Hand-over note: cabinet door hinge, after the visit to the furniture workshop

The customer builds kitchen and bathroom cabinets with doors set inside a face frame. Their fitters lose too much time chiselling recesses, so they want a non-mortise hinge: a plain butt-type hinge that screws straight onto the wood, with an ornamental minaret-style tip at each end. We expect to sell 60,000 hinges a year.

**What it fits**
- Frames and doors are 20 mm thick, with flush fronts.
- The gap on the hinge side may be 2 mm at most, with no recess.
- It is sold as the 2-1/2 inch trade size, so the hinge is 63.5 mm tall without its tips.
- To suit small doors, the hinge may be 105 mm tall over the tips at most. No more than 7 mm of width may show.
- The fitters use 3.5 x 16 countersunk wood screws with a 7 mm, 90 degree head.

**What it must do**
- Two hinges, at least 400 mm apart, carry a door of up to 8 kg and 400 mm wide. In a badly fitted pair, one hinge takes all the weight.
- The door opens at least 160 degrees.
- After hanging, the fitter can shift the door 3 mm in total up and down, and 3 mm in and out. The height must then lock so that it cannot creep.
- The door comes off for painting without disturbing the wood screws.
- A tip survives a 60 N sideways push from a hand.
- It lasts 100,000 openings in steamy rooms, and matches bright chrome handles.

**Cost and maker**
The aim is 1.60 euros a hinge ex works, plated. The maker is a small decorative hardware pressworks. Its dies can coin a round countersink but no other shape, and any other bevel needs a separate machining pass.

The designer's answer:

**What the door does to one hinge**

The door weighs 8 × 9.81 = 78 N, and one hinge may carry all of it along the pin. The overhang also pulls the upper hinge away from the frame. With the weight about 203 mm from the pin and the hinges 400 mm apart, that pull is 78 × 203 / 400 = 40 N. Both loads are small. The 2 mm gap makes them matter, because it keeps the metal thin.

**Two leaves in one thickness**

An ordinary butt hinge shuts leaf on leaf. In 1.52 mm strip that takes 3.04 mm, which is too much. Two 1.0 mm leaves would fill the 2 mm exactly, leaving nothing for plating or error, and would keep only (1.0/1.52)² = 43 % of the bending strength.

So I let the door leaf lie inside a window in the frame leaf. Shut, the hinge is one 1.52 mm strip thick. The window is 34.6 mm high and reaches 17 mm from the pin axis. The door leaf reaches 16.1 mm, and the gap around it is 0.7 to 1.1 mm, narrowing to the end play beside the knuckles.

The frame leaf is 22.2 mm wide from the axis. The barrel stands in front of the wood, so 19.0 mm of the leaf lies on the 20 mm frame. With the axis 3.2 mm in front of the door and frame faces, the door swings clear of the frame. At 180 degrees the two fronts are still 6.4 mm apart.

**A barrel curled from the leaf**

A solid barrel milled with its leaf would look seamless, but its extra metal and machine time work against the aim of 1.60 euros. Curling the barrel from the strip suits a pressworks and 60,000 a year.

There are three knuckles: two of 15 mm on the frame leaf and one of 33.2 mm on the door leaf. Together they leave 0.3 mm of end play. The barrel is 6.35 mm across, so two thicknesses of strip leave a 3.31 mm bore. A 3.175 mm pin runs in it with 0.135 mm of play, or about 0.115 mm after plating. Each curl turns through 298 degrees, and its open seam hides in the corner between barrel and plate.

The curls are not welded. With the door at 90 degrees, the 40 N acts about 2.4 mm from the middle of the plate, and 40 × 2.4 / (30 × 1.52²/6) is only 8 MPa.

**Brass leaves on a stainless pin**

Plated steel strip is cheaper, but the plating wears through in the bores and the steel then rusts in a steamy room. I choose C260 brass, which takes the tight curl (inside radius 1.09 times the thickness) and polishes well for chrome. It should be ordered half-hard, with a yield above 300 MPa. The pin is 304 stainless wire with a film of oil.

**Slots to adjust, one hole to lock**

The frame leaf has two slots along the pin, 9 × 5.2 mm, which give 3.8 mm of height travel. The door leaf has two across the pin, 8.7 × 5.2 mm, which give 3.5 mm in and out. A fifth screw through a round 5.5 mm hole in the frame leaf locks the height.

That hole does not fit in the 5.2 mm of metal beyond the window. A tongue 10.4 mm wide therefore reaches into the window to make room, and the door leaf has a notch 12.6 mm wide to clear it.

Every countersink opens to 7 mm, so the heads lie flush. The lands below are 0.62 mm at the slots and 0.77 mm at the hole. The leaves are screwed to surfaces that face each other, so the frame leaf is countersunk on its back and the door leaf on the barrel side.

**The narrow places in the plates**

- Frame leaf, beside the window: with the full weight on the lower knuckle and only the round hole holding, the 5.2 mm strip bends in its own plane. 78 × 20 / (1.52 × 5.2²/6) is about 230 MPa, plus 10 MPa of direct tension.
- Frame leaf, across the slots: counting only the 7.3 mm outside the countersinks, 40 × 11.9 / (7.3 × 1.52²/6) is about 170 MPa.
- Door leaf, screws at the far end of their slots: 40 × 11.75 / (6.2 × 1.52²/6) is about 200 MPa.

**Tips that hold the pin without pinching**

Tips pressed into the barrel would spread the open curls. A riveted pin would never let the door off. Instead, each tip screws onto the pin and tightens against a shoulder on it, not against the barrel. The tips stand 63.8 mm apart over a 63.5 mm barrel, so 0.3 mm of float remains. Pin and tips turn together, so the swing of the door does not unscrew them. Either way up, the pin hangs from its upper tip.

The thread is M2.5, with about 3.8 mm engaged. M3 would be stronger, but its 2.5 mm tapping drill would cut the tip's thinnest neck wall from 0.8 to under 0.6 mm. The tip's collar is 6 mm across and clears the front of the frame by about 0.2 mm.

**How each piece is made**

Both leaves come from the same gauge of strip, each in its own progressive die, which pierces, blanks and curls it. The frame leaf stays joined to the next one by its tongue until it is curled. The door leaf hangs between side rails by its ears, which leaves a 0.2 mm step on each edge. The die coins the round countersink. The slots need one pass each with a 90 degree chamfer cutter. The leaves are then tumbled, polished and plated with nickel and chromium.

The pin is cut from drawn wire, extruded at both ends on a header and thread-rolled. The tip is C360 free-cutting brass, drilled, tapped and turned in one chucking. The parting cut shapes its dome. One tip design serves both ends.

Only the five wood screws are bought finished; they are packed with the hinge.

**Putting it together**

1. Lay the frame leaf in a nest, barrel up.
2. Drop the door leaf into the window and line up the bores.
3. Screw one tip onto the oiled pin and push the pin through.
4. Screw on the second tip and tighten the two against each other with padded cups.
5. Check swing and end play, and pack the hinge shut.

**Check against the brief**

- Gap of 2 mm: met, 1.52 mm, or about 1.54 mm plated.
- Height without the tips, 63.5 mm: met.
- Height over the tips, 105 mm: met, 91.8 mm.
- Visible width of 7 mm: met, 6.35 mm, or 6.37 mm plated.
- 20 mm wood and the given screws: met.
- Opening of 160 degrees: met, just over 180.
- Adjustment of 3 mm: met, 3.8 mm in height and 3.5 mm in and out. The round hole locks the height.
- Door of 8 kg: to be tested. The weight alone gives about 240 MPa and the overhang alone about 200, against 300, but they act together, so the combined stress must be worked out and the hinge needs a proof load.
- Door off without touching the wood screws: to be tested. One tip unscrews and the pin draws out by the other, over about 72 mm, but the tips are round, without flats, and a bare hand may not loosen them. If it cannot, the tips need flats or a cross hole for a small bar.
- 60 N on a tip: to be tested. If the tightened seat gave no help, the root of the pin's thread, 1.95 mm across, would see 60 × 9.8 / 0.73, about 800 MPa. That is far above the yield of annealed 304, and no harder temper is specified. Before release, the seat's share must be worked out for a set tightening torque; if it falls short, the stud must grow, and the tip's neck with it.
- 100,000 openings in steamy rooms: to be tested. The knuckle ends press at about 7 MPa with the door open. The frame leaf's 170 MPa comes and goes with each opening, so fatigue at its slots has still to be calculated.
- Bright chrome: met by the plating on leaves and tips.
- 1.60 euros: not costed; the pressworks must be asked for a plated price. The shared strip gauge, curled barrel, headed pin and single tip design serve it. The slot bevels work against it.

Two other weak spots remain. The round countersink comes within 1.3 mm of the tongue's edge, so coining may bulge it; the outline is cut afterwards for that reason. The in-and-out setting has no locking hole and relies on the grip of two screws.

design.py (build123d, millimetres) builds the pieces and their assembly, and ends with product, the parts list, where each made piece names the folder of its shop programs. Its other words: bodies: what moves as one, the first standing still; joints: a tree, each at 0 in the pose drawn; holds_by: the pair that keeps a setting, or hand, or load; order: each copy with the way it comes from, and how far; show: about six seconds of the product at work; stands: false if it is held, hung or bolted down; mounted: what a wall, door or bench holds; part_of: the larger machine; carries: the load of its use; yearly: how many are made in a year; spec: the ratings, loads, sizes and flows of such a product.

FILE: design.py
"""Non-mortise cabinet hinge, 2-1/2 inch, with minaret tips: shut, lying on its back, the pin along Y."""
from math import asin, degrees, radians, tan

from build123d import *


# Strip and barrel
THICK = 1.52  # the stock strip nearest to 1/16 inch
BARREL_D = 6.35
AXIS_Z = BARREL_D / 2
CURL_R = AXIS_Z - THICK  # the bore, as the die closes it
CURL_ANGLE = 298  # the seam lies in the corner between barrel and plate
HEIGHT = 63.5
KNUCKLE_L = 33.2  # the small leaf's
END_PLAY = 0.3
END_L = (HEIGHT - KNUCKLE_L - END_PLAY) / 2
CUT_R = 0.4  # corners of window and notch
EDGE_R = 0.3  # polished edges of plates and knuckles

# Large leaf; widths run from the pin's axis
LARGE_W = 22.2
CORNER_R = 3
WINDOW_W = 17
WINDOW_H = 34.6
THRUST_W = 1.5  # the window narrows to the knuckles under the barrel
TONGUE_X = -12.3
TONGUE_H = 10.4
TONGUE_R = 0.8
HOLE_X = -17.1
HOLE_D = 5.5
LARGE_SLOT_X = -11.9
LARGE_SLOT_Y = 24.4
LARGE_SLOT_L = 9

# Small leaf
SMALL_W = 16.1
EAR_X = -7  # a small step, where the cut-off punches meet the trimmed edges
EAR_SPAN = 32.8
NOTCH_X = -11.4
NOTCH_H = 12.6
SMALL_SLOT_X = -10
SMALL_SLOT_Y = 11.4
SMALL_SLOT_L = 8.7

# Seats for 3.5 x 16 countersunk wood screws (head 7 across, 90 degrees), which lie flush
SLOT_W = 5.2
HEAD_D = 7  # the mouth of each countersink
SLOT_SINK = (HEAD_D - SLOT_W) / 2
HOLE_SINK = (HEAD_D - HOLE_D) / 2

# Finial; heights run from the foot of its collar
FINIAL_H = 14
COLLAR_D = 6
COLLAR_H = 4.8
COLLAR_R = 0.6
FOOT_CHAMFER = 0.2
RING_H = 2.3  # a fine groove round the collar
RING_W = 0.7
RING_DEPTH = 0.25
WAIST_R = 0.3
BULB_D = 5.6
BULB_H = 7.1
NECK_ANGLE = 8
NECK_R = 1.5  # coves at both ends of the neck
FLARE_ANGLE = 36
KNOB_D = 3.9
RIM_R = 0.7
DOME_R = 3

# Pin: through the whole barrel, with a finial screwed against the shoulder at each end
PIN_D = 3.175  # 1/8 inch wire, a running fit in the curls
PIN_FLOAT = 0.3  # end play between barrel and finials, so that they never pinch the knuckles
THREAD_D, THREAD_PITCH = 2.5, 0.45  # M2.5 (ISO 261)
THREAD_L = 4.3
BLANK_D = THREAD_D - 0.65 * THREAD_PITCH  # under the rolled thread
STUD_L = 5.3  # from the shoulder to the tip
PIN_CHAMFER = 0.3
POINT_ANGLE = 118  # of the drills, and so of the seat and the shoulder on it

# The finial's stepped hole, as diameter and depth
SOCKET_D, SOCKET_L = 3.3, 2.5  # takes the pin's full section, with room for the plating
RELIEF_D, RELIEF_L = 2.7, 4  # clears the run-out of the pin's thread (DIN 76)
TAP_L = 8.6
CORE_D, CORE_L = THREAD_D - THREAD_PITCH, 9.4


def point_length(diameter):
    """Height of a drill's cone."""
    return diameter / 2 / tan(radians(POINT_ANGLE / 2))


FINIAL_Y = (HEIGHT + PIN_FLOAT) / 2
SHOULDER_Y = FINIAL_Y + SOCKET_L + point_length(SOCKET_D - PIN_D)
TIP_Y = SHOULDER_Y + STUD_L


def curled_knuckle(length):
    """The strip's end, curled up and over from x = 0."""
    with BuildPart() as knuckle:
        with BuildSketch(Plane.YZ) as strip:
            Rectangle(length, THICK, align=(Align.CENTER, Align.MIN))
            fillet(strip.vertices().group_by(Axis.Y)[0], EDGE_R)
        revolve(axis=Axis((0, 0, AXIS_Z), (0, -1, 0)), revolution_arc=CURL_ANGLE)
    return knuckle.part


def make_large_leaf():
    with BuildPart() as leaf:
        with BuildSketch() as plate:
            Rectangle(LARGE_W, HEIGHT, align=(Align.MAX, Align.CENTER))
            fillet(plate.vertices().group_by(Axis.X)[0], CORNER_R)
            with Locations((-THRUST_W, 0)):
                Rectangle(WINDOW_W - THRUST_W, WINDOW_H, align=(Align.MAX, Align.CENTER), mode=Mode.SUBTRACT)
            Rectangle(THRUST_W, KNUCKLE_L + END_PLAY, align=(Align.MAX, Align.CENTER), mode=Mode.SUBTRACT)
            with Locations((TONGUE_X, 0)):
                Rectangle(WINDOW_W + TONGUE_X, TONGUE_H, align=(Align.MAX, Align.CENTER))
            fillet([v for v in plate.vertices() if abs(v.X - TONGUE_X) < 0.01], TONGUE_R)
            fillet([v for v in plate.vertices() if abs(v.X + WINDOW_W) < 0.01], CUT_R)
            with Locations((LARGE_SLOT_X, LARGE_SLOT_Y), (LARGE_SLOT_X, -LARGE_SLOT_Y)):
                SlotOverall(LARGE_SLOT_L, SLOT_W, rotation=90, mode=Mode.SUBTRACT)
            with Locations((HOLE_X, 0)):
                Circle(HOLE_D / 2, mode=Mode.SUBTRACT)
        extrude(amount=THICK)
        slot_1, hole, slot_2 = leaf.faces().sort_by(Axis.Z)[0].inner_wires().sort_by(Axis.Y)
        chamfer(slot_1.edges() + slot_2.edges(), SLOT_SINK)  # countersinks on the back
        chamfer(hole.edges(), HOLE_SINK)
        rim = leaf.faces().sort_by(Axis.Z)[-1].outer_wire().edges()
        fillet([e for e in rim if e.center().X < -WINDOW_W - 1 or abs(e.center().Y) > HEIGHT / 2 - 1], EDGE_R)
        with Locations((0, (HEIGHT - END_L) / 2, 0), (0, -(HEIGHT - END_L) / 2, 0)):
            add(curled_knuckle(END_L))
    return leaf.part


def make_small_leaf():
    with BuildPart() as leaf:
        with BuildSketch() as plate:
            Rectangle(SMALL_W, EAR_SPAN, align=(Align.MAX, Align.CENTER))
            Rectangle(-EAR_X, KNUCKLE_L, align=(Align.MAX, Align.CENTER))
            with Locations((NOTCH_X, 0)):
                Rectangle(SMALL_W, NOTCH_H, align=(Align.MAX, Align.CENTER), mode=Mode.SUBTRACT)
            fillet([v for v in plate.vertices() if v.X < EAR_X - 1], CUT_R)
            with Locations((SMALL_SLOT_X, SMALL_SLOT_Y), (SMALL_SLOT_X, -SMALL_SLOT_Y)):
                SlotOverall(SMALL_SLOT_L, SLOT_W, mode=Mode.SUBTRACT)
        extrude(amount=THICK)
        front = leaf.faces().sort_by(Axis.Z)[-1]
        chamfer([e for w in front.inner_wires() for e in w.edges()], SLOT_SINK)
        rim = leaf.faces().sort_by(Axis.Z)[-1].outer_wire().edges()
        fillet([e for e in rim if e.center().X < EAR_X - 1], EDGE_R)
        add(curled_knuckle(KNUCKLE_L))
    return leaf.part


def make_pin():
    with BuildPart() as pin:
        with BuildSketch(Plane.XZ) as half:
            Polygon((0, 0), (PIN_D / 2, 0), (PIN_D / 2, SHOULDER_Y), (BLANK_D / 2, SHOULDER_Y + point_length(PIN_D - BLANK_D)),
                    (BLANK_D / 2, TIP_Y - THREAD_L), (THREAD_D / 2, TIP_Y - THREAD_L), (THREAD_D / 2, TIP_Y), (0, TIP_Y), align=None)
            chamfer(half.vertices().sort_by_distance((THREAD_D / 2, TIP_Y))[0], PIN_CHAMFER)
            mirror(about=Plane.XZ)
        revolve(axis=Axis.Z)
    return pin.part


def finial_section():
    """Half the finial: X is the radius, Y the height."""
    collar = COLLAR_D / 2
    dome_angle = degrees(asin((KNOB_D / 2 - RIM_R) / (DOME_R - RIM_R)))
    with BuildSketch() as section:
        with BuildLine():
            dome = JernArc((0, FINIAL_H), (1, 0), DOME_R, -dome_angle)
            rim = JernArc(dome @ 1, dome % 1, RIM_R, dome_angle - 90 - FLARE_ANGLE)
            throat = JernArc(rim @ 1, rim % 1, NECK_R, FLARE_ANGLE + NECK_ANGLE)
            neck = Line(throat @ 1, throat @ 1 + (throat % 1) * ((throat @ 1).Y - BULB_H))
            Polyline(neck @ 1, (collar - 1, COLLAR_H + 1), (collar, COLLAR_H),
                     (collar, RING_H + RING_W / 2), (collar - RING_DEPTH, RING_H), (collar, RING_H - RING_W / 2),
                     (collar, FOOT_CHAMFER), (collar - FOOT_CHAMFER, 0), (0, 0), (0, FINIAL_H))
        make_face()
        with Locations((0, BULB_H)):
            Circle(BULB_D / 2)
        split(bisect_by=Plane.YZ)
        for corner, radius in (((KNOB_D / 2, BULB_H + BULB_D / 2), NECK_R), ((collar - 1, COLLAR_H + 1), WAIST_R),
                               ((collar, COLLAR_H), COLLAR_R), ((collar - RING_DEPTH, RING_H), WAIST_R)):
            fillet(section.vertices().sort_by_distance(corner)[0], radius)
    return section.sketch


def make_finial():
    with BuildPart() as finial:
        with BuildSketch(Plane.XZ):
            add(finial_section())
            for d, depth in ((SOCKET_D, SOCKET_L), (RELIEF_D, RELIEF_L), (CORE_D, CORE_L)):
                Polygon((0, 0), (d / 2, 0), (d / 2, depth), (0, depth + point_length(d)), align=None, mode=Mode.SUBTRACT)
            Rectangle(THREAD_D, TAP_L, align=(Align.CENTER, Align.MIN), mode=Mode.SUBTRACT)
        revolve(axis=Axis.Z)
    return finial.part


if __name__ == "__main__":
    finial = make_finial()
    assembly = Compound(children=[
        Location() * make_large_leaf(),  # Large leaf-1
        Location() * make_small_leaf(),  # Small leaf-1
        Location((0, 0, AXIS_Z), (90, 0, 0)) * make_pin(),  # Pin-1
        Location((0, -FINIAL_Y, AXIS_Z), (90, 0, 0)) * finial,  # Finial-1
        Location((0, FINIAL_Y, AXIS_Z), (-90, 0, 0)) * finial,  # Finial-2
    ])

product = {
    "name": "Non-mortise cabinet hinge with minaret tips",
    "yearly": 60000,
    "pieces": {
        "Large leaf": {"folder": "large_leaf", "material": "brass C260", "finish": "chrome"},
        "Small leaf": {"folder": "small_leaf", "material": "brass C260", "finish": "chrome"},
        "Pin": {"folder": "pin", "material": "stainless steel 304", "finish": "stainless steel",
                "threads": [{"male": True, "d": THREAD_D, "pitch": THREAD_PITCH, "from": [0, 0, end * (TIP_Y - THREAD_L)], "to": [0, 0, end * TIP_Y]}
                            for end in (1, -1)]},
        "Finial": {"folder": "finial", "material": "brass C360", "finish": "chrome",
                   "threads": [{"male": False, "d": THREAD_D, "pitch": THREAD_PITCH, "from": [0, 0, RELIEF_L], "to": [0, 0, TAP_L]}]},
    },
    # The oiled pin hangs from its upper finial and may turn with either leaf; it counts with the frame leaf
    "bodies": {"frame leaf": ["Large leaf-1", "Pin-1", "Finial-1", "Finial-2"], "door leaf": ["Small leaf-1"]},
    # The frame lies on the barrel's side of the plates and the door on their back, so the door leaf opens toward the back.
    # The loose hinge turns all round, through its window; the cabinet ends the swing at 0 and just past 180 degrees.
    "joints": [{"name": "swing", "type": "hinge", "on": "frame leaf", "moves": "door leaf",
                "at": [0, 0, AXIS_Z], "axis": [0, -1, 0], "holds_by": "hand"}],
    "order": [
        {"put": ["Large leaf-1"]},
        {"put": ["Small leaf-1"], "from": [0, 0, 1], "travel": 2 * BARREL_D},
        {"group": "tipped pin", "steps": [{"put": ["Pin-1"]}, {"put": ["Finial-2"], "from": [0, 1, 0], "travel": FINIAL_H}]},
        {"put": ["@tipped pin"], "from": [0, 1, 0], "travel": HEIGHT + FINIAL_H},
        {"put": ["Finial-1"], "from": [0, -1, 0], "travel": FINIAL_H},
    ],
    "show": [{"move": {"swing": 90}, "seconds": 1.5}, {"move": {"swing": 180}, "seconds": 1.5},
             {"move": {"swing": 0}, "seconds": 3}],
    "carries": [{"on": ["Small leaf-1"], "newtons": 80, "way": [0, -1, 0]}],  # a door of 8 kg on one hinge
    "stands": False,
    "mounted": ["Large leaf-1"],  # three wood screws into the frame and two into the door come with the fitting
    "part_of": "cabinet with an inset door",
    "spec": {"size": [LARGE_W + BARREL_D / 2, 2 * (FINIAL_Y + FINIAL_H), BARREL_D], "grams": 33,
             "loads": [{"on": "Small leaf-1", "newtons": 40, "way": [0, 0, -1], "at": [0, 0, AXIS_Z]},  # the shut door's overhang
                       {"on": "Finial-1", "newtons": 60, "way": [0, 0, 1], "at": [0, RIM_R - FINIAL_Y - FINIAL_H, AXIS_Z]}]},  # a finger's push on a tip
}
